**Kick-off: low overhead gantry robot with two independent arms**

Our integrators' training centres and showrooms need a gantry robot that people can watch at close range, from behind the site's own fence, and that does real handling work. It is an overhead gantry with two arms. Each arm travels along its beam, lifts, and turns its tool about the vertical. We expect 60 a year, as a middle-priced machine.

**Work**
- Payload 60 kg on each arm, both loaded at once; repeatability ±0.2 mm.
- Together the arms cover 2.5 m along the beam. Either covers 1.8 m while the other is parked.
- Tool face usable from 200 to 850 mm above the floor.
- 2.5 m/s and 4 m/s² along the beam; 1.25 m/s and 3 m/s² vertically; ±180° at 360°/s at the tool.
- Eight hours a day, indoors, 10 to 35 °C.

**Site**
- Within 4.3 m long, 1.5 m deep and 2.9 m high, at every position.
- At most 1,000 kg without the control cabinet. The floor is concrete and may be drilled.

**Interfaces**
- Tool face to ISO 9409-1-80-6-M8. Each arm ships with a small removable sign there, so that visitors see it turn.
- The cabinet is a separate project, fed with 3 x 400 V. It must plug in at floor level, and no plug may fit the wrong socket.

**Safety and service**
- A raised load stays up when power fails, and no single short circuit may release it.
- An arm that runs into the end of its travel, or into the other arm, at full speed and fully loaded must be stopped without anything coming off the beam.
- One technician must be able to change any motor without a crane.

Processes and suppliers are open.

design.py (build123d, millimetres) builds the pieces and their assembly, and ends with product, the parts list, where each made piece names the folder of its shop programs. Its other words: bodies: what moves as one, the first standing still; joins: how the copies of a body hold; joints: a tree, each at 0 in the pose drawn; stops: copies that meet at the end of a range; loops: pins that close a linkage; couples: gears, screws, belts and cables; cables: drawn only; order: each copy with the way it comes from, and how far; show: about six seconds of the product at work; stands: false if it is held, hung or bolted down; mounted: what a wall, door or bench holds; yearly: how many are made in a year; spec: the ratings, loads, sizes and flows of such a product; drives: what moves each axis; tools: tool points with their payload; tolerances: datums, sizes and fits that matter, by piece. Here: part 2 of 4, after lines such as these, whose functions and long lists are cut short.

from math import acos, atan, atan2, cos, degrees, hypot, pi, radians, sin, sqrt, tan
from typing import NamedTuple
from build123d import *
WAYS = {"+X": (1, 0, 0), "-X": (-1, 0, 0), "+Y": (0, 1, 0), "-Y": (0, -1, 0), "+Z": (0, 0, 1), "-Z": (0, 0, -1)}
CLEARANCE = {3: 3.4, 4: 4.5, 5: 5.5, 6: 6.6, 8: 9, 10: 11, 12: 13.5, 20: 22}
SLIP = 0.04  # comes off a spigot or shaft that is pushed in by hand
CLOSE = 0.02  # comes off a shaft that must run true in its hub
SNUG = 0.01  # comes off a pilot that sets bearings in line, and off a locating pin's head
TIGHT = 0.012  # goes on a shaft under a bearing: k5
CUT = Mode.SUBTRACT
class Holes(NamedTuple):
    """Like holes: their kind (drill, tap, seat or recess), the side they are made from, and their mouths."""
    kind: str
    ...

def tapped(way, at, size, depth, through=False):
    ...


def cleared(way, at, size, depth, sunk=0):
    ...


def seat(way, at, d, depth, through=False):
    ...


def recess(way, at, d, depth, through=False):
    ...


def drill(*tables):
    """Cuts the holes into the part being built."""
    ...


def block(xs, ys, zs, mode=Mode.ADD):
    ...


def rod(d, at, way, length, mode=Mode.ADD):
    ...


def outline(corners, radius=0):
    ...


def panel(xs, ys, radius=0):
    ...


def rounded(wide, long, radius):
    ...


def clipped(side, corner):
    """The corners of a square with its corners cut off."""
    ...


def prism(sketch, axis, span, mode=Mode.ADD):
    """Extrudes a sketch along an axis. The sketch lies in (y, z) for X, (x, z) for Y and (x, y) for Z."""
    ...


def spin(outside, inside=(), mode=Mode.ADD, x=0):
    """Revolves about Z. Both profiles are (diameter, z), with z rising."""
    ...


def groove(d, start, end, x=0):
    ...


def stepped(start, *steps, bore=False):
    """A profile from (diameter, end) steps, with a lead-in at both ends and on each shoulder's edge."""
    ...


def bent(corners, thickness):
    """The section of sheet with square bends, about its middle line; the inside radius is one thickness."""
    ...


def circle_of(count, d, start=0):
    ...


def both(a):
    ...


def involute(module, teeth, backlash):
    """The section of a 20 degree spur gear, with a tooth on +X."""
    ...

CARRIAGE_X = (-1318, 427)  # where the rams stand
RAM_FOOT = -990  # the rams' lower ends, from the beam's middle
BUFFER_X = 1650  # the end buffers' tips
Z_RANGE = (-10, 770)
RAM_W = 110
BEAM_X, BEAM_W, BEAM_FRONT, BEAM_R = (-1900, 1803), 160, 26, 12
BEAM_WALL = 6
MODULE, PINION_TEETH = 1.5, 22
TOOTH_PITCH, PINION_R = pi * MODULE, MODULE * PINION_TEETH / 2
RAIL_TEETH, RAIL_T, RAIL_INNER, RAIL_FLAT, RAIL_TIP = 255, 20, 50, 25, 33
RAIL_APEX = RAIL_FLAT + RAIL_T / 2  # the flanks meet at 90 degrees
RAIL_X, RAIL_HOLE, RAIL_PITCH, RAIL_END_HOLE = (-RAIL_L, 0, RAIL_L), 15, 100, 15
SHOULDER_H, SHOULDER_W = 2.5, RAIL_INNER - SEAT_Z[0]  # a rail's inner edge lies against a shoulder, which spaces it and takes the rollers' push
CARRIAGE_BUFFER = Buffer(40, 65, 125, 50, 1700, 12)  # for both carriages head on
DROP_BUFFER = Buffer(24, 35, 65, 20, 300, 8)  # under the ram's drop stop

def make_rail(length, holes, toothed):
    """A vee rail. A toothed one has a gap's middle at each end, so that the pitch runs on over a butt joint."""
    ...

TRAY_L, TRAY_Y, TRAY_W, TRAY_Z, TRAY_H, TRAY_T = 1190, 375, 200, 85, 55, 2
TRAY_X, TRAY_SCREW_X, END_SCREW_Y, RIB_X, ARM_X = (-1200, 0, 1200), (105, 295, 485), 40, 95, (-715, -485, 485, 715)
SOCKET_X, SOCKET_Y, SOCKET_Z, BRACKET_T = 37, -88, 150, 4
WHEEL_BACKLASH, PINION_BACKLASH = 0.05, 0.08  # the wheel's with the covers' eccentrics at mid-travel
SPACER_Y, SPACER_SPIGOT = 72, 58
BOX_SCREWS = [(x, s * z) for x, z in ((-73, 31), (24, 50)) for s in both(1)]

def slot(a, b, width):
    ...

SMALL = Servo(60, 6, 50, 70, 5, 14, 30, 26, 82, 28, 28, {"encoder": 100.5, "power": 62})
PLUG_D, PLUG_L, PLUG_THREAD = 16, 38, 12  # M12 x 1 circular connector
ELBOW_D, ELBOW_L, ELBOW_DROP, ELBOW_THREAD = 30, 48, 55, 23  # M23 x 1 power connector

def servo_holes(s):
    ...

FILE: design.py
def make_straight_plug():
    with BuildPart() as p:
        spin([(PLUG_D, 0), (PLUG_D, 12), (PLUG_D - 3, 13), (PLUG_D - 3, 20), (PLUG_D - 1, 21), (PLUG_D - 1, 30), (10, PLUG_L)])
        rod(PLUG_THREAD, (0, 0, 0), "+Z", 9, CUT)
    return p.part


def make_elbow_plug():
    """Its cable leaves toward -x."""
    with BuildPart() as p:
        spin([(ELBOW_D + 2, 0), (ELBOW_D + 2, 14), (ELBOW_D - 2, 15), (ELBOW_D - 2, 26), (ELBOW_D, 27), (ELBOW_D, ELBOW_L + 9), (ELBOW_D - 10, ELBOW_L + 14)])
        rod(ELBOW_D - 4, (0, 0, ELBOW_L), "-X", ELBOW_DROP - 18)
        rod(ELBOW_D - 10, (0, 0, ELBOW_L), "-X", ELBOW_DROP)
        rod(ELBOW_THREAD, (0, 0, 0), "+Z", 9, CUT)
    return p.part


# ---------------------------------------------------------------- roller stations; z = 0 on the plate's face, +y away from the rail
CARRIAGE_T, RAIL_GAP = 30, 2
ROLLER_D, ROLLER_W, ROLLER_BORE, ROLLER_RACE, ROLLER_RACE_W = 62, 22, 15, 24, 15
ROLLER_PLAY = 0.04  # drawn clear of the rail, where the eccentric pin really preloads it
ROLLER_OFFSET = RAIL_APEX + ROLLER_D / 2 - RAIL_T / 2  # from the rail's inner edge to the roller's axis
ROLLER_Z = RAIL_GAP + RAIL_T / 2 - ROLLER_W / 2
PIN_D, PIN_THROW, FLANGE_D, FLANGE_T, FLANGE_CIRCLE, FLANGE_SWING = 22, 1, 55, 10, 36, 14
PIN_OUTSIDE = stepped(-CARRIAGE_T, (FLANGE_D, FLANGE_T - CARRIAGE_T), (PIN_D - SLIP, ROLLER_Z))
PIN_RELIEF = (10.6, ROLLER_Z + ROLLER_RACE_W - 1, ROLLER_Z + ROLLER_RACE_W + 0.6)
PIN_THREAD = (12, 1, PIN_RELIEF[2], ROLLER_Z + ROLLER_W)  # M12 x 1, from, to
JOURNAL_OUTSIDE = [(ROLLER_BORE - CLOSE, ROLLER_Z), *stepped(ROLLER_Z, (ROLLER_BORE - CLOSE, PIN_RELIEF[1]), (PIN_THREAD[0], PIN_THREAD[3]))[2:]]
FLANGE_SCREWS = cleared("-Z", [(x, y, -CARRIAGE_T) for x, y in circle_of(4, FLANGE_CIRCLE, 45)], 5, FLANGE_T, 5.5)  # about the flange's axis
FLANGE_SLOTS = ((10, FLANGE_SCREWS.sunk), (6, FLANGE_T))  # width and depth, for the heads and for the shanks
PIN_KEY, PIN_KEY_DEPTH = 8, 6  # the hexagon socket that it is set and held by
PIN_SOCKET_DEPTH = PIN_KEY_DEPTH + 2
HOOD_W, HOOD_Y, HOOD_H, HOOD_CORNER, HOOD_ROOM, HOOD_ROOF, HOOD_MOUTH = 74, (-30, 38), 29, 20, 66, 4, -20
EAR_X, EAR_D, EAR_H = 43, 13, 12
HOOD_SCREWS = cleared("+Z", [(x, 0, EAR_H) for x in both(EAR_X)], 6, EAR_H)
OIL_PORT_R = (HOOD_W / 2 + HOOD_Y[1] - HOOD_CORNER) * cos(radians(45))
OIL_PORTS = [tapped((s, 1, 0), [(s * OIL_PORT_R * cos(radians(45)), OIL_PORT_R * sin(radians(45)), 14)], 5, 7, True) for s in both(1)]
NIPPLE_L = 14
WIPER_T, WIPER_GAP, WIPER_H, WIPER_REACH = 4, 0.5, (-3, 47), 35
WIPER_HOLES = cleared("+Z", [(x, y, WIPER_T) for x in (-22, -8) for y in (6, 28)], 5, WIPER_T)


def flange_slots(width):
    with BuildSketch() as s:
        with PolarLocations(0, 4, 45):
            SlotArc(Edge.make_circle(FLANGE_CIRCLE / 2, start_angle=-FLANGE_SWING, end_angle=FLANGE_SWING), width)
    return s.sketch


def make_pin(throw):
    with BuildPart() as p:
        spin(PIN_OUTSIDE, x=throw)
        spin(JOURNAL_OUTSIDE)
        groove(*PIN_RELIEF)
        for width, depth in FLANGE_SLOTS:
            prism(Pos(throw, 0) * flange_slots(width), "Z", (-CARRIAGE_T, depth - CARRIAGE_T), CUT)
        prism(Pos(throw, 0) * hexagon(PIN_KEY), "Z", (-CARRIAGE_T, PIN_KEY_DEPTH - CARRIAGE_T), CUT)
        rod(PIN_KEY, (throw, 0, -CARRIAGE_T), "+Z", PIN_SOCKET_DEPTH, CUT)
    return p.part


def make_roller_pin():
    """The roller's journal stands off the flange's axis; the slots let the pin turn until the roller is snug."""
    return make_pin(PIN_THROW)


def make_fixed_roller_pin():
    """Centric, for the two rollers that the carriage hangs on; it needs no setting."""
    return make_pin(0)


def make_roller():
    rim, middle = ROLLER_D - 2 * ROLLER_PLAY, ROLLER_W / 2
    vee = [(rim, middle - RAIL_T / 2), (rim - RAIL_T + 2, middle - 1), (rim - RAIL_T + 2, middle + 1), (rim, middle + RAIL_T / 2)]
    with BuildPart() as p:
        spin([(rim, 0), *vee, (rim, ROLLER_W)], [(ROLLER_RACE + 0.1, 0), (ROLLER_RACE + 0.1, ROLLER_RACE_W), (32, ROLLER_RACE_W), (32, ROLLER_W)])
    return p.part


def make_roller_race():
    with BuildPart() as p:
        spin([(ROLLER_RACE, 0), (ROLLER_RACE, ROLLER_RACE_W)], stepped(0, (ROLLER_BORE, ROLLER_RACE_W), bore=True))
    return p.part


def make_roller_cover():
    a, (front, back), c = HOOD_W / 2, HOOD_Y, HOOD_CORNER
    with BuildPart() as p:
        with BuildSketch() as ears:
            Polygon((-a, front), (a, front), (a, back - c), (a - c, back), (c - a, back), (-a, back - c), align=None)
            SlotOverall(2 * EAR_X + EAR_D, EAR_D)
            fillet([v for v in ears.vertices() if abs(abs(v.X) - a) < 0.01 and abs(v.Y) < EAR_D], 5.5)
        extrude(amount=HOOD_H)
        for s in both(1):
            block((s * a, s * 2 * a), both(a), (EAR_H, HOOD_H), CUT)
        rod(HOOD_ROOM, (0, 0, 0), "+Z", HOOD_H - HOOD_ROOF, CUT)
        block(both(a), (front, HOOD_MOUTH), (0, HOOD_H - HOOD_ROOF), CUT)
        drill(HOOD_SCREWS, *OIL_PORTS)
    return p.part


def make_oil_nipple():
    with BuildPart() as p:
        spin([(5, -4), (5, 0), (7, 0), (7, NIPPLE_L)], [(2.5, -4), (2.5, NIPPLE_L)])
        prism(hexagon(8, 2.5), "Z", (0, 5))
    return p.part


def make_wiper():
    """x runs from the plate's face toward the rail, y from the rail's inner edge."""
    apex, side = (RAIL_GAP + RAIL_T / 2, RAIL_APEX + WIPER_GAP), RAIL_T / 2 + 1
    vee = [(apex[0] - side, apex[1] - side), apex, (apex[0] + 8, apex[1] - 8), (apex[0] + side + 1, apex[1] - 8), (apex[0] + side + 1, RAIL_TIP)]
    with BuildPart() as p:
        prism(outline([(1 - CARRIAGE_T, WIPER_H[0]), (vee[0][0], WIPER_H[0]), *vee, (WIPER_REACH, RAIL_TIP), (WIPER_REACH, WIPER_H[1] - 4),
                       (WIPER_REACH - 4, WIPER_H[1]), (1 - CARRIAGE_T, WIPER_H[1])]), "Z", (0, WIPER_T))
        drill(WIPER_HOLES)
    return p.part


# ---------------------------------------------------------------- carriage; x from the ram's axis, z from the beam's middle
CARRIAGE_U, CARRIAGE_Z = (-330, 215), (-160, 270)
REAR, FRONT = -RAIL_GAP, -RAIL_GAP - CARRIAGE_T
Z_RAIL_INNER, Y_ROLLER_X, Z_ROLLER_Z = 34, (-280, 166), (-107, 210)
Y_BOX_AT = (-242, FRONT - SPACER_Y, RAIL_INNER + MODULE - PINION_R)
Z_BOX_AT = (PINION_R - MODULE - Z_RAIL_INNER, REAR + SPACER_Y, 200)
Y_BOX, Z_BOX = Pos(Y_BOX_AT), Pos(Z_BOX_AT) * Rot(0, 0, 180)
MESH_SHIFT = 0.5  # the Y gearbox slides up and down by so much in its seat, to set the pinion into the rack
LEFTMOST, RIGHTMOST = -BUFFER_X - CARRIAGE_U[0], BUFFER_X - CARRIAGE_U[1]  # where the rams stand at the end buffers


def facing(at, z_dir, y_dir):
    return Plane(at, x_dir=Vector(y_dir).cross(Vector(z_dir)), z_dir=z_dir).location


def spot(frame, point):
    return tuple(round(v, 4) for v in (frame * Pos(point)).position)


def heading(frame, way):
    return tuple(round(v, 6) for v in (frame * Pos(WAYS.get(way, way))).position - frame.position)


def wiper_frame(at, toward_rail, outward, off_edge):
    """A wiper lies on the plate's edge with either of its faces; the second value is the side that its screws come from."""
    frame = facing(at, Vector(toward_rail).cross(Vector(outward)), outward)
    return (frame, "+Z") if Vector(heading(frame, "+Z")).dot(Vector(off_edge)) > 0 else (frame * Pos(0, 0, -WIPER_T), "-Z")


Y_STATIONS = [facing((x, REAR, s * (RAIL_INNER + ROLLER_OFFSET)), (0, 1, 0), (0, 0, s)) for x in Y_ROLLER_X for s in both(1)]
Z_STATIONS = [facing((s * (Z_RAIL_INNER + ROLLER_OFFSET), FRONT, z), (0, -1, 0), (s, 0, 0)) for z in Z_ROLLER_Z for s in both(1)]
WIPERS = [wiper_frame((x, REAR, s * RAIL_INNER), (0, 1, 0), (0, 0, s), (x, 0, 0)) for x in CARRIAGE_U for s in both(1)]
WIPERS += [wiper_frame((s * Z_RAIL_INNER, FRONT, z), (0, -1, 0), (s, 0, 0), (0, 0, z)) for z in CARRIAGE_Z for s in both(1)]

# ribbed brackets, about the middle of the platform's outer face at the base
BRACKET_W, BRACKET_H, BRACKET_BASE, BRACKET_RIB, PLATFORM_T = 56, 70, 10, 12, 10
CONE_AT, CONE_D, CONE_H, CONE_STUD = (-112, -100, -8), 32, 42, 9
BRACKET_SCREWS = cleared("-Y", [(x, -BRACKET_BASE, z) for x in both(18) for z in (28, 58)], 6, BRACKET_BASE)
BUFFER_BRACKET_L, RAM_STOP_L = 92, 72
CONE_THREAD = tapped("-Z", [(0, CONE_AT[1] - FRONT, 0)], 8, 12)
BUFFER_BRACKET = Pos(CONE_AT[0], FRONT, CONE_AT[2])
# reference marker
MARK_AT, MARK_T, MARK_L, MARK_H, MARK_REACH = (-69, FRONT, 119), 3, 72, 50, 40
MARK_SCREWS = cleared("-Y", [(x, -MARK_T, 0) for x in (-62, -32)], 5, MARK_T)
# Limit switches, with two tracks each. A limit cam begins where its buffer is met. A slow cam begins a braking distance before: a slide that meets it too fast is stopped.
CAM_H, CAM_W, CAM_GAP, CAM_RAMP = 27.5, 12, 1.5, 10  # the gap is set by the switch plate's slots
LIMIT_CAM_L, SLOW_CAM_L, Y_SLOW_LEAD, Z_SLOW_LEAD = 40, 130, 310, 120
LIMIT_TRACK, SLOW_TRACK = 53, 77  # from the switch plate's underside
LIMIT_CAM_SCREWS, SLOW_CAM_SCREWS = (cleared("+X", [(CAM_H, 0, z) for z in both(a)], 4, CAM_H, CAM_H - 9) for a in (10, 45))
SWITCH_FOOT, SWITCH_DEPTH, SWITCH_NOSE = 8, 89, -34
SWITCH_REACH = CAM_H + CAM_GAP - SWITCH_NOSE  # from the face that carries the cams
SWITCH_AT, SWITCH_PLATE, SWITCH_PLATE_T, SWITCH_SLOT = (RAM_W / 2 + SWITCH_REACH, FRONT, 62), (both(37), (-85, 81)), 12, 20
SWITCH_PLATE_SCREWS = cleared("-Y", [(-16, -SWITCH_PLATE_T, z) for z in (-74, 71)], 6, SWITCH_PLATE_T)
SWITCH_SCREWS = cleared("-Y", [(x, -SWITCH_FOOT, z) for x, z in ((-22, 51), (22, -51))], 6, SWITCH_FOOT)
SWITCH_THREADS = tapped("-Y", [(x, -SWITCH_PLATE_T, z) for x, _, z in SWITCH_SCREWS.at], 6, SWITCH_PLATE_T, True)
SWITCH_GLAND = (5, -22, 50)  # one at each end
SWITCH_SPACER = (CLEARANCE[6], 14, 30)  # holds the Y switch behind the roller's cover
Y_SWITCH_AT = (-246, REAR + SWITCH_SPACER[2], -BEAM_W / 2 - SWITCH_REACH)
Y_SWITCH = facing(Y_SWITCH_AT, (-1, 0, 0), (0, -1, 0))
Y_SWITCH_SCREWS = cleared("-Y", [(x + SWITCH_SLOT / 2, y, z) for x, y, z in SWITCH_PLATE_SCREWS.at], 6, SWITCH_PLATE_T + SWITCH_SPACER[2])
Y_LEAD_U = 16  # the Y switch's cable runs down behind the ram
SWITCH_WAYS = Holes("drill", "-Y", [(SWITCH_AT[0] + SWITCH_GLAND[0], FRONT, 160), (Y_LEAD_U, FRONT, 115), (Y_LEAD_U, FRONT, -140)], 9, CARRIAGE_T, True)  # for the cables
Y_CAMS = [(piece, screws, facing((end + Y_SWITCH_AT[0] + side * (long / 2 - lead), Y_SWITCH_AT[1] + track, -BEAM_W / 2), (1, 0, 0), (0, 1, 0)))
          for end, side in zip((LEFTMOST, RIGHTMOST), both(1))
          for piece, screws, long, lead, track in (("Switch cam", LIMIT_CAM_SCREWS, LIMIT_CAM_L, 0, LIMIT_TRACK), ("Slow cam", SLOW_CAM_SCREWS, SLOW_CAM_L, Y_SLOW_LEAD, SLOW_TRACK))]
CAM_RAIL_X, CAM_RAIL_W, CAM_RAIL_T, CAM_RAIL_SLOT = (-420, 1185), 30, 12, ((8, 3), (13, 6))  # its T slot takes the user's zone cams
CAM_RAIL = facing((0, Y_SWITCH_AT[1] + LIMIT_TRACK, -BEAM_W / 2), (0, 0, -1), (0, -1, 0))
CAM_RAIL_SCREWS = cleared("+Z", [(x, 0, CAM_RAIL_T - sum(deep for _, deep in CAM_RAIL_SLOT)) for x in range(-370, 1131, 300)], 4, 3)
CARRIAGE_BUFFER_SEAT = tapped("-X", [(CARRIAGE_U[0], (FRONT + REAR) / 2, 245)], CARRIAGE_BUFFER.screw, CARRIAGE_BUFFER.stud + 3)
DROP_BUFFER_SEAT = tapped("+Z", [(19, (FRONT + REAR) / 2, CARRIAGE_Z[1])], DROP_BUFFER.screw, DROP_BUFFER.stud + 2)
# the holder of a felt pinion: one on the plate's left edge, and one, on its top edge
HOLDER_L, HOLDER_Z, FELT_U, FELT_STUD = 30, (10, 46), -352, 7
HOLDER_U = CARRIAGE_U[0] - HOLDER_L
HOLDER_SCREWS = cleared("-X", [(HOLDER_U, y, 17) for y in (FRONT + 8, REAR - 8)], 5, HOLDER_L, 8)
HOLDER_AXLE = tapped("+Y", [(FELT_U, REAR, Y_BOX_AT[2])], 6, 9)
HOLDER_PORTS = [tapped("-Y", [(FELT_U, FRONT, Y_BOX_AT[2])], 5, 6), tapped("+Z", [(FELT_U, -14, HOLDER_Z[1])], 5, 6)]  # one takes the oil, the other is plugged
HOLDER_WAYS = [Holes("drill", port.way, port.at, 3, depth) for port, depth in zip(HOLDER_PORTS, (21, 11))]
HOLDERS = [Pos(), Plane((Z_BOX_AT[0] + Y_BOX_AT[2], FRONT + REAR, CARRIAGE_Z[1] + CARRIAGE_U[0]), (0, 0, -1), (-1, 0, 0)).location]
CLIP_BORE, CLIP_WALL, CLIP_W, BUNDLE_D, TIE_W = 5, 2, 9, 19, 4
CLIP_REACH = CLIP_BORE / 2 + CLIP_WALL + CLIP_W / 2
CLIP_AT = [(-156, FRONT, 126), (-156, FRONT, -70)]
LEAD_CLIPS_AT = [(Y_LEAD_U + CLIP_REACH, FRONT, z) for z in (70, -95)]
BUNDLE_CLIP = facing((CARRIAGE_U[0], (FRONT + REAR) / 2, 189), (0, -1, 0), (1, 0, 0))  # keeps the Y motor's leads to the plate's edge, where the other carriage can't reach
CLIP_SCREW = cleared("-Y", [(0, -1.5, 0)], 4, 1.5)
# shelf
SHELF_U, SHELF_REAR, SHELF_T, SHELF_Z, SHELF_SKIRT = (-280, 200), 510, 3, CARRIAGE_Z[1], (80, 26)
SHELF_TABS, SHELF_TAB_H, SHELF_NOTCH = ((-255, -135), (125, 185)), 75, ((-20, 70), 165)
SHELF_WAY_AT, SHELF_WAY = (110, 160, SHELF_Z), (16, 16, 8)  # for the switches' cables
SHELF_SCREWS = cleared("+Y", [(x, REAR + SHELF_T, z) for x in (-235, -155, 155) for z in (215, 252)], 8, SHELF_T)


def matching(way, frame, holes, depth, through=False):
    """The tapped holes that take the screws of a part in that frame."""
    return tapped(way, [spot(frame, Vector(p) - holes.out * holes.depth) for p in holes.at], holes.screw, depth, through)


def named_way(vector):
    return next(name for name, way in WAYS.items() if Vector(way).dot(Vector(vector)) > 0.9)


def merged(tables):
    """Like holes as one table each."""
    alike = {}
    for h in tables:
        alike.setdefault(h._replace(at=None), []).extend(h.at)
    return [h._replace(at=at) for h, at in alike.items()]


def wiper_screws(side):
    return WIPER_HOLES if side == "+Z" else WIPER_HOLES._replace(way=side, at=[(x, y, 0) for x, y, _ in WIPER_HOLES.at])


def pin_throw(frame):
    return 0 if frame in Y_STATIONS[1::2] else PIN_THROW


def station_holes(frame):
    near, far, flange = named_way(heading(frame, "+Z")), named_way(heading(frame, "-Z")), frame * Pos(pin_throw(frame), 0, 0)
    return [recess(far, [spot(flange, (0, 0, -CARRIAGE_T))], FLANGE_D + 1, FLANGE_T),
            seat(far, [spot(flange, (0, 0, FLANGE_T - CARRIAGE_T))], PIN_D, CARRIAGE_T - FLANGE_T, True),
            matching(far, flange, FLANGE_SCREWS, 13), matching(near, frame, HOOD_SCREWS, 15)]


CARRIAGE_HOLES = merged([
    *[h for frame in Y_STATIONS + Z_STATIONS for h in station_holes(frame)],
    *[matching(named_way(heading(frame, side)), frame, wiper_screws(side), 9.5) for frame, side in WIPERS],
    seat("-Y", [spot(Y_BOX, (0, SPACER_Y, z)) for z in both(MESH_SHIFT)], SPACER_SPIGOT, CARRIAGE_T, True),
    seat("+Y", [spot(Z_BOX, (0, SPACER_Y, 0))], SPACER_SPIGOT, CARRIAGE_T, True),
    *[tapped(way, [spot(frame, (x, SPACER_Y, z)) for x, z in BOX_SCREWS], 8, 24.5) for way, frame in (("-Y", Y_BOX), ("+Y", Z_BOX))],
    matching("-Y", BUFFER_BRACKET, BRACKET_SCREWS, 15), matching("-Y", Pos(MARK_AT), MARK_SCREWS, 13), matching("-Y", Pos(SWITCH_AT), SWITCH_PLATE_SCREWS, 15),
    *[matching(named_way(heading(frame, "-X")), frame, HOLDER_SCREWS, 9.5) for frame in HOLDERS], CARRIAGE_BUFFER_SEAT, DROP_BUFFER_SEAT,
    matching("+Y", Y_SWITCH, Y_SWITCH_SCREWS, 15), SWITCH_WAYS, matching("+Y", Pos(), SHELF_SCREWS, 19),
    *[matching("-Y", Pos(at), CLIP_SCREW, 10) for at in CLIP_AT + LEAD_CLIPS_AT], matching("-X", BUNDLE_CLIP, CLIP_SCREW, 10),
    tapped("-Y", [(x + dx, FRONT, z) for x in Y_ROLLER_X for dx in both(25) for z in (-43, -63, -82)], 6, 15),  # spare
    tapped("-Y", [(x, FRONT, z) for x, z in ((181, 41), (205, 41), (205, 186), (205, -26))], 4, 10),  # spare
])
BEAM_CAM_THREADS = merged(matching("-Z", frame, screws, BEAM_WALL, True) for _, screws, frame in [*Y_CAMS, ("Cam rail", CAM_RAIL_SCREWS, CAM_RAIL)])


def make_carriage_plate():
    with BuildPart() as p:
        block(CARRIAGE_U, (FRONT, REAR), CARRIAGE_Z)
        drill(*CARRIAGE_HOLES)
    return p.part


def make_ribbed_bracket(length, *holes):
    with BuildPart() as p:
        block(both(BRACKET_W / 2), (-BRACKET_BASE, 0), (0, BRACKET_H))
        with BuildSketch() as platform:
            Polygon((-BRACKET_W / 2, 0), (-BRACKET_W / 2, -length), (BRACKET_W / 2, -length), (BRACKET_W / 2, 0), align=None)
            fillet(platform.vertices().group_by(Axis.Y)[0], BRACKET_W / 2 - 6)
        extrude(amount=PLATFORM_T, dir=(0, 0, 1))
        rib = [(-BRACKET_BASE, PLATFORM_T), (-BRACKET_BASE, BRACKET_H), (-BRACKET_BASE - 6, BRACKET_H), (-length, PLATFORM_T + 6), (-length, PLATFORM_T)]
        prism(outline(rib), "X", both(BRACKET_RIB / 2))
        fillet([e for e in p.edges().filter_by(Axis.X) if abs(e.center().Y + BRACKET_BASE) + abs(e.center().Z - PLATFORM_T) < 0.01], 6)
        drill(BRACKET_SCREWS, *holes)
    return p.part


def make_buffer_bracket():
    return make_ribbed_bracket(BUFFER_BRACKET_L, CONE_THREAD)


def make_ram_stop():
    return make_ribbed_bracket(RAM_STOP_L)


def make_buffer_cone():
    with BuildPart() as p:
        with BuildSketch(Plane.XZ):
            with BuildLine():
                Polyline((3, CONE_H), (0, CONE_H), (0, -CONE_STUD), (4, -CONE_STUD), (4, 0), (CONE_D / 2, 0))
                ThreePointArc((CONE_D / 2, 0), (CONE_D * 0.4, CONE_H / 2), (3, CONE_H))
            make_face()
        revolve(axis=Axis.Z)
    return p.part


def make_reference_marker():
    arm = [(-MARK_L, -9), (-26, -9), (-14, -MARK_H / 2), (0, -MARK_H / 2)]
    with BuildPart() as p:
        prism(bent([(-MARK_L, -MARK_T / 2), (-MARK_T / 2, -MARK_T / 2), (-MARK_T / 2, -MARK_REACH)], MARK_T), "Z", both(MARK_H / 2))
        prism(outline(arm + [(x, -z) for x, z in arm[::-1]]), "Y", (-MARK_REACH, 0), Mode.INTERSECT)
        prism(outline([(-MARK_REACH, -3), (5 - MARK_REACH, 0), (-MARK_REACH, 3)]), "X", (-MARK_T, 0), CUT)  # the notch that is read
        drill(MARK_SCREWS)
    return p.part


def make_switch_plate():
    with BuildPart() as p:
        prism(panel(*SWITCH_PLATE, 2), "Y", (-SWITCH_PLATE_T, 0))
        for x, _, z in SWITCH_PLATE_SCREWS.at:
            prism(slot((x, z), (x + SWITCH_SLOT, z), SWITCH_PLATE_SCREWS.d), "Y", (-SWITCH_PLATE_T, 0), CUT)
        drill(SWITCH_THREADS)
    return p.part


def make_limit_switch():
    side = [(48, -42), (-10, -42), (-18, -18), (SWITCH_NOSE, -10)]
    with BuildPart() as p:
        prism(panel(both(31), both(59), 5), "Y", (-SWITCH_FOOT, 0))
        prism(outline(side + [(x, -z) for x, z in side[::-1]], 2), "Y", (-SWITCH_DEPTH, -SWITCH_FOOT))
        prism(panel((3 - SWITCH_DEPTH, -SWITCH_FOOT - 3), both(40), 4), "X", (48, 52))  # lid
        for y, z in [(y, z) for y in (-80, -48, -17) for z in both(34)]:
            rod(6, (52, y, z), "+X", 1.5)
        for y in (-60, -48, -36):
            rod(10, (52, y, 0), "+X", 1)  # lamps
        block((6, 38), (-SWITCH_DEPTH, 0.5 - SWITCH_DEPTH), (-28, -12), CUT)
        block((-8, 38), (-SWITCH_DEPTH, 0.5 - SWITCH_DEPTH), (-4, 4), CUT)
        rod(14, SWITCH_GLAND, "-Z", 2 * SWITCH_GLAND[2])
        drill(SWITCH_SCREWS)
    return p.part


def make_switch_cam():
    with BuildPart() as p:
        prism(panel((0, CAM_H), both(LIMIT_CAM_L / 2), 1), "Y", both(CAM_W / 2))
        drill(LIMIT_CAM_SCREWS)
    return p.part


def make_slow_cam():
    end = [(0, SLOW_CAM_L / 2), (CAM_H - CAM_RAMP, SLOW_CAM_L / 2), (CAM_H, SLOW_CAM_L / 2 - CAM_RAMP)]
    with BuildPart() as p:
        prism(outline(end + [(x, -z) for x, z in end[::-1]], 1), "Y", both(CAM_W / 2))
        drill(SLOW_CAM_SCREWS)
    return p.part


def make_cam_rail():
    top = CAM_RAIL_T
    with BuildPart() as p:
        block(CAM_RAIL_X, both(CAM_RAIL_W / 2), (0, top))
        for wide, deep in CAM_RAIL_SLOT:
            block(CAM_RAIL_X, both(wide / 2), (top - deep, top), CUT)
            top -= deep
        drill(CAM_RAIL_SCREWS)
    return p.part


def make_felt_holder():
    with BuildPart() as p:
        block((HOLDER_U, CARRIAGE_U[0]), (FRONT, REAR), HOLDER_Z)
        drill(HOLDER_SCREWS, HOLDER_AXLE, *HOLDER_PORTS, *HOLDER_WAYS)
    return p.part


def make_felt_axle():
    with BuildPart() as p:
        spin([(6, -FELT_STUD), (6, 0), (16, 0), (16, 2.8), (10, 2.8), (10, 18.2), (16, 18.2), (16, 21)])
        rod(2, (0, 0, -FELT_STUD), "+Z", FELT_STUD + 12, CUT)
        rod(2, (-5, 0, 10.5), "+X", 10, CUT)
    return p.part


def make_felt_pinion():
    with BuildPart() as p:
        prism(involute(MODULE, PINION_TEETH, PINION_BACKLASH), "Z", (3, 18))
        rod(10.1, (0, 0, 0), "+Z", 21, CUT)
    return p.part


def clip_middle(bore):
    return (-bore / 2 - CLIP_WALL - CLIP_W / 2, -bore / 2 - CLIP_WALL, 0)


def make_clip(bore):
    x, y, _ = clip_middle(bore)
    with BuildPart() as p:
        block((x, 5), (-CLIP_SCREW.depth, 0), both(CLIP_W / 2))
        rod(bore + 2 * CLIP_WALL, (x, y, -CLIP_W / 2), "+Z", CLIP_W)
        rod(bore, (x, y, -CLIP_W / 2), "+Z", CLIP_W, CUT)
        drill(CLIP_SCREW)
    return p.part


def make_cable_tie(wide, long):
    """As it lies round leads of that outline, which run along Z."""
    with BuildPart() as p:
        prism(rounded(wide + 2, long + 2, wide / 2 + 0.9), "Z", both(TIE_W / 2))
        block(both(2.5), (long / 2, long / 2 + 4), both(2.5))
        prism(rounded(wide, long, wide / 2 - 0.1), "Z", both(2.5), CUT)
    return p.part


# ---------------------------------------------------------------- cable chains; x along a link, +z into the bend
LINK, LINK_H, LINK_BEND, BEND_LINKS, LINK_PIN, CHEEK_T, CHEEK_GAP = 65, 64, 20, 9, 16, 5, 0.3
LINK_LIMIT = 30  # a link turns one way only, down to a radius of 125
Y_CHAIN_W, Z_CHAIN_W = 170, 140
END_L, END_SCREW_X, END_HEEL, END_FLOOR, END_T = 55, 35, 20, LINK_H / 2 + CHEEK_GAP, 5
CHAIN_SPAN = LINK / tan(radians(LINK_BEND / 2))  # between the two runs
END_SCREWS = cleared("+Z", [(-END_SCREW_X, y, END_T - END_FLOOR) for y in both(END_SCREW_Y)], 5, END_T)
Y_CHAIN_X, Y_CHAIN_Z = TRAY_SCREW_X[-1] + END_SCREW_X, TRAY_Z + TRAY_T + END_FLOOR
Y_CHAIN_RUNS = ((19, 2), (11, 10))
Z_CHAIN_AT, Z_CHAIN_RUNS = (-148, 165, 458), (4, 7)
Y_CHAIN_U = [s * (Y_CHAIN_X + LINK * (a - b) - END_SCREW_X) - x for s, (a, b), x in zip(both(1), Y_CHAIN_RUNS, CARRIAGE_X)]  # the moving ends' screws
Y_STAND_H = Y_CHAIN_Z + CHAIN_SPAN - END_FLOOR - SHELF_Z
Y_STAND_WEB, STAND_FOOT, STAND_T = -28, 42, 6
Y_STAND_THREADS = tapped("+Z", [(0, y, Y_STAND_H) for y in both(END_SCREW_Y)], 5, STAND_T, True)
Y_STAND_SCREWS = cleared("+Z", [(Y_STAND_WEB - 28, y, STAND_T) for y in both(65)], 6, STAND_T)
Y_STANDS = [Pos(u, TRAY_Y, SHELF_Z) * Rot(0, 0, turn) for u, turn in zip(Y_CHAIN_U, (180, 0))]
Z_STAND = Pos(Z_CHAIN_AT[0], Z_CHAIN_AT[1] + END_FLOOR, SHELF_Z)
Z_STAND_W, Z_STAND_H, Z_STAND_WINDOW, Z_WINDOW_Z = 160, Z_CHAIN_AT[2] - SHELF_Z, (110, 84, 10), 68
Z_STAND_THREADS = tapped("-Y", [(x, 0, Z_STAND_H - END_SCREW_X) for x in both(END_SCREW_Y)], 5, STAND_T, True)
Z_STAND_SCREWS = cleared("+Z", [(x, 30, STAND_T) for x in both(58)], 6, STAND_T)
LEADS = {"Y power": 11, "Y encoder": 7, "C power": 8, "C encoder": 7, "control": 7, "brakes": 7, "Z power": 11, "Z encoder": 7}  # their diameters
Y_LANES = {name: 16 * (i - 3.5) for i, name in enumerate(LEADS)}  # across the chain
Z_LANES = {"C power": -18, "C encoder": -38}
CLAMP_L = 10
# lubricator and junction box on the shelf
OILER_AT, OILER_D, MANIFOLD = (170, 199, SHELF_Z), 82, (40, 64, 28)
OILER_Z = (MANIFOLD[2], 52, 74, 113, 201)  # neck, drive, band, cartridge, top
MANIFOLD_SCREWS = cleared("+Z", [(0, y, MANIFOLD[2]) for y in both(24)], 5, MANIFOLD[2], 6)
MANIFOLD_PORT = tapped("+Z", [(0, 0, MANIFOLD[2])], 12, 12)
JUNCTION_AT, JUNCTION, JUNCTION_WALL, BOARD_Z = (-70, 460, SHELF_Z), (160, 80, 42), 3, 10
BOARD, BOARD_SCREW = (130, 56, 1.6), (60, 23)
BOARD_HOLES = Holes("drill", "+Z", [(x, y, BOARD[2]) for x in both(BOARD_SCREW[0]) for y in both(BOARD_SCREW[1])], 3.2, BOARD[2], True, 3)
BOARD_THREADS = tapped("+Z", [(x, y, BOARD_Z) for x, y, _ in BOARD_HOLES.at], 3, 7)

JUNCTION_SCREWS = cleared("+Z", [(x, 0, JUNCTION_WALL) for x in both(71)], 4, JUNCTION_WALL)
LID_SCREWS = cleared("+Z", [(x, y, JUNCTION[2] + JUNCTION_WALL) for x in both(JUNCTION[0] / 2 - 6) for y in both(JUNCTION[1] / 2 - 6)], 4, JUNCTION_WALL)
LID_THREADS = matching("+Z", Pos(), LID_SCREWS, 12)
TERMINAL_X = {name: 20 * (i - 3) for i, name in enumerate(("Y brake", "brakes", "Z brake", "control", "Y switch", "Z switch", "lubricator"))}
GLAND_THREADS = tapped("-Y", [(x, -JUNCTION[1] / 2, 18) for x in TERMINAL_X.values()], 12, 6, True)
GLAND_L = 16
ON_SHELF = [*[(frame, Y_STAND_SCREWS) for frame in Y_STANDS], (Z_STAND, Z_STAND_SCREWS), (Pos(OILER_AT), MANIFOLD_SCREWS), (Pos(JUNCTION_AT), JUNCTION_SCREWS)]
SHELF_HOLES = [cleared("+Z", matching("+Z", frame, holes, SHELF_T).at, holes.screw, SHELF_T) for frame, holes in ON_SHELF]


def cheek():
    with BuildSketch() as s:
        with Locations((LINK / 2, 0)):
            SlotOverall(LINK + LINK_H, LINK_H)
    return s.sketch


def cheek_span(width, outer, side):
    edge = width / 2 - (0 if outer else CHEEK_T + CHEEK_GAP)
    return sorted((side * edge, side * (edge - CHEEK_T)))


def make_chain_link(width, outer):
    """Outer links carry the pins and inner links the eyes; the dogs that limit the bend are left out."""
    with BuildPart() as p:
        for side in both(1):
            span = cheek_span(width, outer, side)
            prism(cheek(), "Y", span)
            for x in (0, LINK):
                rod(LINK_PIN + (0 if outer else 0.3), (x, side * width / 2, 0), "+Y" if side < 0 else "-Y", 2 * CHEEK_T + CHEEK_GAP, Mode.ADD if outer else CUT)
            if outer:
                block((LINK / 2 - 16, LINK / 2 + 16), (side * width / 2, side * (width / 2 - 1)), both(18), CUT)
        for side in both(1):
            block((LINK / 2 - 9, LINK / 2 + 9), both(cheek_span(width, outer, 1)[0]), (side * 24, side * 28.5))
    return p.part


def make_chain_end(width):
    with BuildPart() as p:
        for side in both(1):
            span = cheek_span(width, False, side)
            block((-END_L, 0), span, both(LINK_H / 2))
            rod(LINK_H, (0, span[0], 0), "+Y", CHEEK_T)
            rod(LINK_PIN + 0.3, (0, span[0], 0), "+Y", CHEEK_T, CUT)
        block((-END_L, -END_HEEL), both(cheek_span(width, False, 1)[1]), (-END_FLOOR, END_T - END_FLOOR))
        drill(END_SCREWS)
    return p.part


def make_cable_clamp(width, lanes):
    """The rubber jaws between the cheeks of a chain's end, which grip each cable."""
    with BuildPart() as p:
        block(both(CLAMP_L / 2), both(cheek_span(width, False, 1)[0]), both(END_FLOOR - END_T))
        for name, y in lanes.items():
            rod(LEADS[name], (-CLAMP_L / 2, y, 0), "+X", CLAMP_L, CUT)
    return p.part


def make_y_chain_stand():
    t = STAND_T
    with BuildPart() as p:
        prism(bent([(Y_STAND_WEB - STAND_FOOT, t / 2), (Y_STAND_WEB, t / 2), (Y_STAND_WEB, Y_STAND_H - t / 2), (14, Y_STAND_H - t / 2)], t), "Y", both(Y_CHAIN_W / 2))
        prism(panel(both(55), (30, Y_STAND_H - 30), 10), "X", (Y_STAND_WEB - t, Y_STAND_WEB + t), CUT)
        drill(Y_STAND_THREADS, Y_STAND_SCREWS)
    return p.part


def make_z_chain_stand():
    t = STAND_T
    with BuildPart() as p:
        prism(bent([(t / 2, Z_STAND_H - END_HEEL), (t / 2, t / 2), (STAND_FOOT + t / 2, t / 2)], t), "X", both(Z_STAND_W / 2))
        prism(Pos(0, Z_WINDOW_Z) * rounded(*Z_STAND_WINDOW), "Y", (0, t), CUT)
        drill(Z_STAND_THREADS, Z_STAND_SCREWS)
    return p.part


def make_shelf():
    t, (left, right) = SHELF_T, SHELF_U
    middle, start = SHELF_Z - t / 2, REAR + 2 * t
    deep, shallow = (SHELF_Z - h for h in SHELF_SKIRT)
    with BuildPart() as p:
        prism(bent([(left + t / 2, deep), (left + t / 2, middle), (right - t / 2, middle), (right - t / 2, deep)], t), "Y", (start, SHELF_REAR))
        prism(outline([(100, deep), (SHELF_REAR, deep), (SHELF_REAR, shallow)]), "X", SHELF_U, CUT)
        for span in ((left, left + t), (right - t, right)):  # the skirts' heels bear on the carriage plate
            block(span, (REAR, start), (deep, SHELF_Z - 4 * t))
        for span in SHELF_TABS:
            prism(bent([(REAR + t / 2, SHELF_Z - SHELF_TAB_H), (REAR + t / 2, middle), (start + t, middle)], t), "X", span)
        prism(panel(SHELF_NOTCH[0], both(SHELF_NOTCH[1]), 20), "Z", (SHELF_Z - t, SHELF_Z), CUT)
        rod(SHELF_WAY[0], SHELF_WAY_AT, "-Z", t, CUT)
        drill(SHELF_SCREWS, *SHELF_HOLES)
    return p.part


def make_oil_manifold():
    with BuildPart() as p:
        prism(panel(both(MANIFOLD[0] / 2), both(MANIFOLD[1] / 2), 3), "Z", (0, MANIFOLD[2]))
        drill(MANIFOLD_SCREWS, MANIFOLD_PORT)
    return p.part


def make_lubricator_drive():
    neck, drive, band = OILER_Z[:3]
    with BuildPart() as p:
        spin([(12, neck - 10), (12, neck), (30, neck), (36, drive - 8), (OILER_D - 10, drive), (OILER_D + 8, drive + 2), (OILER_D + 8, band - 4), (OILER_D, band)])
    return p.part


def make_lubricator_band():
    with BuildPart() as p:
        spin([(OILER_D, z) for z in OILER_Z[2:4]])
    return p.part


def make_lubricator_cartridge():
    low, top = OILER_Z[3:]
    with BuildPart() as p:
        spin([(OILER_D, low), (OILER_D, top)])
        fillet(p.edges().sort_by(Axis.Z)[-1], 8)
        spin([(OILER_D - 5, low), (OILER_D - 5, top - 8), (OILER_D - 15, top - 3)], mode=CUT)
    return p.part


def make_junction_box():
    (length, width, high), t = JUNCTION, JUNCTION_WALL
    with BuildPart() as p:
        prism(panel(both(length / 2), both(width / 2), 5), "Z", (0, high))
        prism(panel(both(length / 2 - t), both(width / 2 - t), 2), "Z", (t, high), CUT)
        for x, y, _ in LID_SCREWS.at:
            rod(10, (x, y, t), "+Z", high - t)
        for x, y, _ in BOARD_THREADS.at:
            rod(7, (x, y, t), "+Z", BOARD_Z - t)
        block(both(length / 2 - t), (-width / 2, GLAND_THREADS.depth - width / 2), (t, high - 12))
        drill(JUNCTION_SCREWS, LID_THREADS, BOARD_THREADS, GLAND_THREADS)
    return p.part


def make_junction_lid():
    with BuildPart() as p:
        prism(panel(both(JUNCTION[0] / 2), both(JUNCTION[1] / 2), 5), "Z", (JUNCTION[2], JUNCTION[2] + JUNCTION_WALL))
        drill(LID_SCREWS)
    return p.part


def make_cable_gland():
    with BuildPart() as p:
        spin([(12, -6), (12, 0), (14, 0), (14, GLAND_L - 3), (10, GLAND_L)], [(7, -6), (7, GLAND_L)])
        prism(hexagon(15, 7), "Z", (0, 4))
    return p.part


def make_distribution_board():
    with BuildPart() as p:
        prism(panel(both(BOARD[0] / 2), both(BOARD[1] / 2)), "Z", (0, BOARD[2]))
        drill(BOARD_HOLES)
    return p.part


# ---------------------------------------------------------------- ram, about the middle of its lower end
class DiamondPin(NamedTuple):
    """A locating pin to DIN 6321 C. It clocks a piece that a round pilot or dowel centres, and gives toward that one."""
    d: float
    head: float
    taper: float
    land: float
    shank_d: float
    shank: float

    @property
    def name(self):
        return f"diamond locating pin DIN 6321 C {self.d} x {self.head}"


RAM_L, RAM_CORNER, RAM_BOLT = 1400, 4, 42
RAM_WALL, RAM_BACK_WALL, RAM_FILLET = 8, 11, 20
RAM_Y = FRONT - RAIL_GAP - RAIL_T - RAM_W / 2
RAM_GROOVES, RAM_GROOVE, RAM_FRONT_GROOVE = range(-30, 43, 12), (6, 1.5), 22
WINDOW, WINDOW_DEPTH = (both(37), (12, 235)), 24
Z_RAIL_L, Z_RAIL_MIDDLE, Z_RAIL_HOLE = 286 * TOOTH_PITCH, 715, 13
Z_RAIL_HOLES = cleared("-Y", [(x, 0, Z_RAIL_HOLE) for x in range(-600, 601, RAIL_PITCH)], 6, RAIL_T, 7)
Z_RACK_END = RAM_FOOT + Z_RAIL_MIDDLE + Z_RAIL_L / 2  # from the beam's middle
Z_RAILS = [facing((s * Z_RAIL_INNER, RAM_W / 2 + RAIL_T, Z_RAIL_MIDDLE), (s, 0, 0), (0, -1, 0)) for s in both(1)]
RAM_CAP_T = 10
RAM_CAP_SCREWS = cleared("+Z", [(x, y, RAM_CAP_T) for x in both(RAM_BOLT) for y in both(RAM_BOLT)], 6, RAM_CAP_T, 6)
RAM_TOP_FOOT = RAM_FOOT + Z_RANGE[1]  # the lower end when the ram is up
RAM_STOP = facing((-RAM_W / 2, CONE_AT[1] - RAM_Y - 3, CONE_AT[2] - CONE_H - RAM_TOP_FOOT), (0, 0, -1), (1, 0, 0))
DROP_STOP, DROP_STOP_Z = (58, 50, 60), CARRIAGE_Z[1] + DROP_BUFFER.length - RAM_FOOT - Z_RANGE[0]
DROP_STOP_SCREWS = cleared("+Y", [(x, DROP_STOP[1], z) for x in both(18) for z in (10, 50)], 8, DROP_STOP[1], 10)
DROP_DOWEL, DROP_DOWEL_OUT = (8, 24), 14  # it stands over the buffer and takes the blow in shear
DROP_PIN = DiamondPin(DROP_DOWEL[0], 16, 6, 1.6, 6, 9)  # keeps the block level, and is shut in between its shoulder and the hole's floor
DROP_STOP_SEATS = seat("-Y", [(x, 0, DROP_STOP[2] / 2) for x in both(18)], DROP_DOWEL[0], DROP_PIN.head + 1)
RAM_DOWEL_SEATS = [seat("+Y", [(x, RAM_W / 2, DROP_STOP_Z + z)], d, RAM_BACK_WALL, True) for (x, _, z), d in zip(DROP_STOP_SEATS.at, (DROP_PIN.shank_d, DROP_DOWEL[0]))]
RAM_MARK, RAM_MARK_AT = (3, 30, 50), (-RAM_W / 2, 18, MARK_AT[2] - RAM_TOP_FOOT)
RAM_MARK_SCREWS = cleared("-X", [(-RAM_MARK[0], -6, z) for z in both(15)], 4, RAM_MARK[0])
RAM_LOW, RAM_HIGH = (SWITCH_AT[2] - RAM_FOOT - end for end in Z_RANGE)  # what stands before the switch at each end of the travel
Z_CAMS = [(piece, screws, Pos(RAM_W / 2, FRONT - track - RAM_Y, z)) for piece, screws, track, z in (
    ("Switch cam", LIMIT_CAM_SCREWS, LIMIT_TRACK, RAM_LOW + LIMIT_CAM_L / 2), ("Switch cam", LIMIT_CAM_SCREWS, LIMIT_TRACK, RAM_HIGH - LIMIT_CAM_L / 2),
    ("Slow cam", SLOW_CAM_SCREWS, SLOW_TRACK, RAM_LOW - Z_SLOW_LEAD + SLOW_CAM_L / 2))]
GUIDE_Z, GUIDE_BACK = (1180, 1504), 4  # the bracket for the upright chain
CHAIN_SHIM = (124, 5, 28)  # keeps the links clear of the bracket
GUIDE_FRONT = Z_CHAIN_AT[1] - CHAIN_SPAN - END_FLOOR - CHAIN_SHIM[1] - RAM_Y
GUIDE_END_Z = Z_CHAIN_AT[2] + LINK * (Z_CHAIN_RUNS[0] - Z_CHAIN_RUNS[1]) - END_SCREW_X - RAM_FOOT
GUIDE_WINDOWS = [(1280 + 62 * k, 1326 + 62 * k) for k in range(3)]
GUIDE_SCREWS = cleared("-X", [(-RAM_W / 2 - BRACKET_T, y, z) for y in (-42, -12) for z in (1205, 1360)], 6, BRACKET_T)
GUIDE_END_HOLES = cleared("-Y", [(Z_CHAIN_AT[0] + x, GUIDE_FRONT - BRACKET_T, GUIDE_END_Z) for x in both(END_SCREW_Y)], 5, BRACKET_T)
SHIM_HOLES = cleared("-Y", [(x, 0, 0) for x in both(END_SCREW_Y)], 5, CHAIN_SHIM[1])
CABLE_PORT = recess("-X", [(-RAM_W / 2, -10, 1150)], 30, RAM_WALL, True)
RAM_HOLES = merged([
    *[matching("+Y", frame, Z_RAIL_HOLES, 14) for frame in Z_RAILS],
    matching("+Y", Pos(0, RAM_W / 2, DROP_STOP_Z), DROP_STOP_SCREWS, RAM_BACK_WALL, True),
    tapped("+Z", [(x, y, RAM_L) for x, y, _ in RAM_CAP_SCREWS.at], 6, 14), tapped("-Z", [(x, y, 0) for x, y, _ in RAM_CAP_SCREWS.at], 8, 24),
    matching("-X", RAM_STOP, BRACKET_SCREWS, 12), matching("-X", Pos(), GUIDE_SCREWS, 12), matching("-X", Pos(RAM_MARK_AT), RAM_MARK_SCREWS, RAM_WALL, True),
    *[matching("+X", frame, screws, RAM_WALL, True) for _, screws, frame in Z_CAMS], CABLE_PORT, *RAM_DOWEL_SEATS])


def ram_section(stock=0):
    """The extrusion's outline and its hollow. The rails' seats and the shoulders between them are milled, and are extruded with stock."""
    a, (wide, deep) = RAM_W / 2, RAM_GROOVE
    dents = lambda at, depth: [(at - wide / 2, 0), (at - wide / 2 + depth, depth), (at + wide / 2 - depth, depth), (at + wide / 2, 0)]
    half = [(x, d - a) for x, d in dents(RAM_FRONT_GROOVE, 1)] + [(a - RAM_CORNER, -a), (a, RAM_CORNER - a)]
    half += [(a - d, y) for at in RAM_GROOVES for y, d in dents(at, deep)] + [(a, a + stock)]
    half += [(Z_RAIL_INNER + stock, a + stock), (Z_RAIL_INNER + stock, a + SHOULDER_H), (Z_RAIL_INNER - SHOULDER_W, a + SHOULDER_H), (Z_RAIL_INNER - SHOULDER_W, a)]
    x, front, back, c = a - RAM_WALL, RAM_WALL - a, a - RAM_BACK_WALL, RAM_FILLET
    hollow = [(x - c, front), (x, front + c), (x, back - c), (x - c, back)]
    return [side + [(-x, y) for x, y in side[::-1]] for side in (half, hollow)]


def make_ram():
    outside, hollow = ram_section()
    with BuildPart() as p:
        prism(outline(outside), "Z", (0, RAM_L))
        prism(outline(hollow), "Z", (0, RAM_L), CUT)
        prism(panel(*WINDOW, 10), "Y", (-RAM_W / 2, WINDOW_DEPTH - RAM_W / 2), CUT)
        drill(*RAM_HOLES)
    return p.part


def make_z_rack_rail():
    return make_rail(Z_RAIL_L, Z_RAIL_HOLES, True)


def make_z_plain_rail():
    return make_rail(Z_RAIL_L, Z_RAIL_HOLES, False)


def make_ram_cap():
    with BuildPart() as p:
        prism(outline(clipped(RAM_W, RAM_CORNER)), "Z", (0, RAM_CAP_T))
        drill(RAM_CAP_SCREWS)
    return p.part


def make_drop_stop():
    with BuildPart() as p:
        block(both(DROP_STOP[0] / 2), (0, DROP_STOP[1]), (0, DROP_STOP[2]))
        drill(DROP_STOP_SCREWS, DROP_STOP_SEATS)
    return p.part


def make_ram_mark():
    t, wide, high = RAM_MARK
    with BuildPart() as p:
        prism(outline([(-wide / 2, -high / 2), (wide / 2, -high / 2), (wide / 2, -3), (wide / 2 - 5, 0), (wide / 2, 3), (wide / 2, high / 2), (-wide / 2, high / 2)]), "X", (-t, 0))
        drill(RAM_MARK_SCREWS)
    return p.part


def make_chain_shim():
    with BuildPart() as p:
        prism(panel(both(CHAIN_SHIM[0] / 2), both(CHAIN_SHIM[2] / 2), 3), "Y", (0, CHAIN_SHIM[1]))
        drill(SHIM_HOLES)
    return p.part


def make_chain_guide():
    t, u = BRACKET_T, Z_CHAIN_AT[0]
    side, front = -RAM_W / 2 - t / 2, GUIDE_FRONT - t / 2
    with BuildPart() as p:
        prism(bent([(u - Z_CHAIN_W / 2, front), (side, front), (side, GUIDE_BACK)], t), "Z", GUIDE_Z)
        for span in GUIDE_WINDOWS:
            prism(panel((u - 36, u + 36), span, 6), "Y", (GUIDE_FRONT - t, GUIDE_FRONT), CUT)
        prism(panel((GUIDE_FRONT + 45, GUIDE_BACK + 20), (RAM_L, GUIDE_Z[1] + 20), 10), "X", (side - t, side + t), CUT)
        drill(GUIDE_SCREWS, GUIDE_END_HOLES)
    return p.part


# ---------------------------------------------------------------- wrist, in the ram's coordinates
RING_D, FLANGE_Z, MOTOR_RING_Z, WRIST_MOTOR_Z, WRIST_BORE, WRIST_SPIGOT = 156, -18, -46, -31, 88, 100
REDUCER_D, REDUCER_BODY, REDUCER_PILOT, REDUCER_CIRCLE, OUTPUT_D, OUTPUT_CIRCLE = 138, 113, 110, 125, 80, 68  # size 32 strain wave unit
REDUCER_Z, OUTPUT_Z, TOOL_Z = (-66, -93), -96, -135
WRIST_RATIO = 50
WRIST_FLANGE_OUTSIDE = stepped(FLANGE_Z - 3, (WRIST_SPIGOT - SLIP, FLANGE_Z), (RING_D, 0))
WRIST_FLANGE_INSIDE = stepped(FLANGE_Z - 3, (WRIST_BORE, 0), bore=True)
WRIST_BOLTS = cleared("-Z", [(x, y, FLANGE_Z) for x, y, _ in RAM_CAP_SCREWS.at], 8, -FLANGE_Z, 9)
RING_SCREWS = cleared("+Z", [(x, y, 0) for x, y in circle_of(4, 136)], 6, -FLANGE_Z, 6.5)
MOTOR_RING_OUTSIDE = stepped(MOTOR_RING_Z, (RING_D, FLANGE_Z))
MOTOR_RING_INSIDE = stepped(MOTOR_RING_Z, (REDUCER_PILOT, MOTOR_RING_Z + 3.5), (SMALL.pilot, WRIST_MOTOR_Z), (WRIST_BORE, FLANGE_Z - 3.5), (WRIST_SPIGOT, FLANGE_Z), bore=True)
WRIST_MOTOR = Pos(0, 0, WRIST_MOTOR_Z) * Rot(0, 0, 90)
REDUCER_SCREWS = cleared("-Z", [(x, y, REDUCER_Z[0]) for x, y in circle_of(12, REDUCER_CIRCLE, 15)], 6, MOTOR_RING_Z - REDUCER_Z[0])
PORT_Z, HUB_D = -38.5, 30  # a port for grease, and for the key of the wave generator's set screw
GREASE_PORT = tapped("-Y", [(0, -RING_D / 2, PORT_Z)], 8, 11)
HUB_SCREW = tapped("-Y", [(0, -HUB_D / 2, PORT_Z)], 4, HUB_D / 2, True)
MOTOR_RING_HOLES = [matching("+Z", Pos(), RING_SCREWS, 10), matching("+Z", WRIST_MOTOR, servo_holes(SMALL), WRIST_MOTOR_Z - MOTOR_RING_Z - 3.5, True),
                    matching("-Z", Pos(), REDUCER_SCREWS, 12), GREASE_PORT, Holes("drill", "-Y", GREASE_PORT.at, 5, (RING_D - SMALL.pilot) / 2 + 1, True)]
# tool face: ISO 9409-1-80-6-M8, with its 100 h8 pilot, its 50 H7 recess, and its 8 H7 pin hole on the pitch circle
TOOL_D, TOOL_RIM, TOOL_CIRCLE, TOOL_PILOT, TOOL_RECESS = 108, (120, 16), 80, (100, 6), (50, 6)
TOOL_OUTSIDE = stepped(TOOL_Z, (TOOL_PILOT[0] - CLOSE, TOOL_Z + TOOL_PILOT[1]), (TOOL_RIM[0], TOOL_Z + TOOL_RIM[1]), (TOOL_D, OUTPUT_Z + 2))
TOOL_INSIDE = stepped(TOOL_Z, (TOOL_RECESS[0], TOOL_Z + TOOL_RECESS[1]), (32, OUTPUT_Z), (OUTPUT_D, OUTPUT_Z + 2), bore=True)
OUTPUT_PIN, *OUTPUT_BOLTS = circle_of(6, OUTPUT_CIRCLE, 90)  # five screws and a dowel hold it to the reducer
OUTPUT_DOWEL = DiamondPin(6, 7, 4, 1, 4, 6)  # pressed into the flange, and slid into the reducer's 6 H7 hole
TOOL_SCREWS = cleared("-Z", [(x, y, TOOL_Z) for x, y in OUTPUT_BOLTS], 8, OUTPUT_Z - TOOL_Z, 21)
TOOL_HOLES = [TOOL_SCREWS, tapped("-Z", [(x, y, TOOL_Z) for x, y in circle_of(6, TOOL_CIRCLE)], 8, 16), seat("-Z", [(0, TOOL_CIRCLE / 2, TOOL_Z)], 8, 10),
              seat("+Z", [(*OUTPUT_PIN, OUTPUT_Z)], OUTPUT_DOWEL.shank_d, OUTPUT_DOWEL.shank + 2)]
OUTPUT_THREADS = matching("-Z", Pos(), TOOL_SCREWS, 14)
SIGN, SIGN_Y, SIGN_T = (176, 132), -22, 2
HOLDER_T, HOLDER_W = 4, 104
SIGN_HOLDER_SCREWS = cleared("-Z", [(x, 0, TOOL_Z - HOLDER_T) for x in both(TOOL_CIRCLE / 2)], 8, HOLDER_T)
SIGN_Z = (TOOL_Z - SIGN[1] + 3, TOOL_Z - 11)
SIGN_SCREWS = cleared("-Y", [(x, SIGN_Y - SIGN_T, z) for x in both(SIGN[0] / 2 - 11) for z in (SIGN_Z[0] + 8, SIGN_Z[1] - 10)], 4, SIGN_T)
SIGN_THREADS = matching("-Y", Pos(), SIGN_SCREWS, HOLDER_T, True)


def make_wrist_flange():
    with BuildPart() as p:
        spin(WRIST_FLANGE_OUTSIDE, WRIST_FLANGE_INSIDE)
        drill(WRIST_BOLTS, RING_SCREWS)
    return p.part


def make_motor_ring():
    with BuildPart() as p:
        spin(MOTOR_RING_OUTSIDE, MOTOR_RING_INSIDE)
        drill(*MOTOR_RING_HOLES)
    return p.part


def make_circular_spline():
    """The reducer's case: circular spline and the outer ring of its cross-roller bearing."""
    top = MOTOR_RING_Z + 3
    with BuildPart() as p:
        spin(stepped(REDUCER_Z[1], (REDUCER_BODY, REDUCER_Z[0]), (REDUCER_D, MOTOR_RING_Z), (REDUCER_PILOT - SLIP, top)),
             [(OUTPUT_D + 0.2, REDUCER_Z[1]), (OUTPUT_D + 0.2, -90), (96.2, -90), (96.2, -77), (86, -77), (86, -64), (83.2, -64), (83.2, top)])
        drill(REDUCER_SCREWS)
    return p.part


def make_flexspline():
    """The thin cup on the output flange, which is the bearing's inner ring."""
    with BuildPart() as p:
        spin([(OUTPUT_D - SLIP, OUTPUT_Z), (OUTPUT_D - SLIP, -89.9), (96, -89.9), (96, -77.1), (82, -77.1), (82, -64), (83, -64), (83, -48)],
             [(0, OUTPUT_Z), (0, -76), (80.6, -76), (80.6, -48)])
        drill(OUTPUT_THREADS, seat("-Z", [(*OUTPUT_PIN, OUTPUT_Z)], OUTPUT_DOWEL.d, OUTPUT_DOWEL.head + 1))
    return p.part


def make_wave_generator():
    with BuildPart() as p:  # drawn round
        spin([(HUB_D, -63), (HUB_D, -61), (80.4, -61), (80.4, -49), (HUB_D, -49), (HUB_D, PORT_Z + 4)], [(SMALL.shaft, -63), (SMALL.shaft, PORT_Z + 4)])
        drill(HUB_SCREW)
    return p.part


def make_tool_flange():
    with BuildPart() as p:
        spin(TOOL_OUTSIDE, TOOL_INSIDE)
        drill(*TOOL_HOLES)
    return p.part


def make_sign_holder():
    t = HOLDER_T
    with BuildPart() as p:
        prism(bent([(SIGN_Y + t / 2, TOOL_Z - SIGN[1]), (SIGN_Y + t / 2, TOOL_Z - t / 2), (14, TOOL_Z - t / 2)], t), "X", both(HOLDER_W / 2))
        block(both(SIGN[0] / 2), (SIGN_Y, SIGN_Y + t), (TOOL_Z - SIGN[1], SIGN_Z[1] + 1))
        drill(SIGN_HOLDER_SCREWS, SIGN_THREADS)
    return p.part


def make_sign():
    with BuildPart() as p:
        prism(panel(both(SIGN[0] / 2 - 3), SIGN_Z, 2), "Y", (SIGN_Y - SIGN_T, SIGN_Y))
        drill(SIGN_SCREWS)
    return p.part


# ---------------------------------------------------------------- standard parts
CAP_HEAD = {3: (5.5, 2.5), 4: (7, 3), 5: (8.5, 4), 6: (10, 5), 8: (13, 6), 12: (18, 10)}  # across, key
HEXAGON = {4: 7, 5: 8, 6: 10, 12: 18, 20: 30, 24: 36}
SEAL_TIGHT = 0.2  # DIN 3760, on the thin rubber jacket of a seal; the steel cup in it is drawn as rubber


def hexagon(across, bore=0):
    with BuildSketch() as s:
        RegularPolygon(across / 2, 6, major_radius=False)
        if bore:
            Circle(bore / 2, mode=CUT)
    return s.sketch


def shank(d, length):
    tip = min(0.12 * d, 0.6)
    return [(d - 2 * tip, -length), (d, tip - length)]


def make_cap_screw(d, length):
    head, key = CAP_HEAD[d]
    with BuildPart() as p:
        spin([*shank(d, length), (d, 0), (head, 0), (head, 0.9 * d), (0.9 * head, d)])
        prism(hexagon(key), "Z", (0.45 * d, d), CUT)
    return p.part


def make_button_screw(d, length):
    head, high = 1.9 * d, 0.55 * d
    with BuildPart() as p:
        spin([*shank(d, length), (d, 0), (head, 0), (head, 0.15 * high), (0.9 * head, 0.4 * high), (0.68 * head, 0.75 * high), (0.42 * head, high)])
        prism(hexagon(0.62 * d), "Z", (0.4 * high, high), CUT)
    return p.part


def make_countersunk_screw(d, length):
    with BuildPart() as p:
        spin([*shank(d, length), (d, -0.62 * d), (2.24 * d, 0)])
        prism(hexagon(0.62 * d), "Z", (-0.4 * d, 0), CUT)
    return p.part


def make_set_screw(d, length):
    with BuildPart() as p:
        spin([*shank(d, length), (d, 0)])
        prism(hexagon(d / 2), "Z", (-0.45 * d, 0), CUT)
    return p.part


def make_hex_bolt(d, length):
    with BuildPart() as p:
        spin([*shank(d, length), (d, 0)])
        prism(hexagon(HEXAGON[d]), "Z", (0, 0.625 * d))
    return p.part


def make_nut(d, high):
    with BuildPart() as p:
        prism(hexagon(HEXAGON[d], d), "Z", (0, high))
        flat, corner = HEXAGON[d], 1.16 * HEXAGON[d]
        spin([(flat, 0), (corner, 0.06 * flat), (corner, high - 0.06 * flat), (flat, high)], mode=Mode.INTERSECT)
    return p.part


def make_nylon_nut(d, high, collar):
    with BuildPart() as p:
        add(make_nut(d, high))
        spin([(0.94 * HEXAGON[d], high), (0.8 * HEXAGON[d], collar)], [(d, high), (d, collar)])
    return p.part


def make_dowel(d, length):
    with BuildPart() as p:
        spin([(0.8 * d, 0), (d, 0.1 * d), (d, length - 0.1 * d), (0.8 * d, length)])
    return p.part


def make_diamond_pin(pin):
    """Its shoulder is at z = 0. The lands lie on X, so it gives along Y."""
    d, flat = pin.d - SNUG, tan(radians(30))
    point = (sqrt(d ** 2 - pin.land ** 2) + pin.land / flat) / 2
    with BuildPart() as p:
        spin([(d, 0), (d, pin.head - pin.taper), (d - 2 * pin.taper * tan(radians(15)), pin.head)])
        prism(outline([(point, 0), (0, point * flat), (-point, 0), (0, -point * flat)]), "Z", (0, pin.head), Mode.INTERSECT)
        spin([*shank(pin.shank_d + TIGHT, pin.shank), (pin.shank_d + TIGHT, 0)])
    return p.part


def make_shim(bore, outside, thick):
    with BuildPart() as p:
        spin([(outside - 0.1, 0), (outside - 0.1, thick)], [(bore, 0), (bore, thick)])
    return p.part


def make_ring(bore, outside, wide):
    with BuildPart() as p:
        spin([(outside, 0), (outside, wide)], stepped(0, (bore, wide), bore=True))
    return p.part


def make_inner_ring(bore, outside, wide):
    return make_ring(bore, bore + 0.32 * (outside - bore), wide)
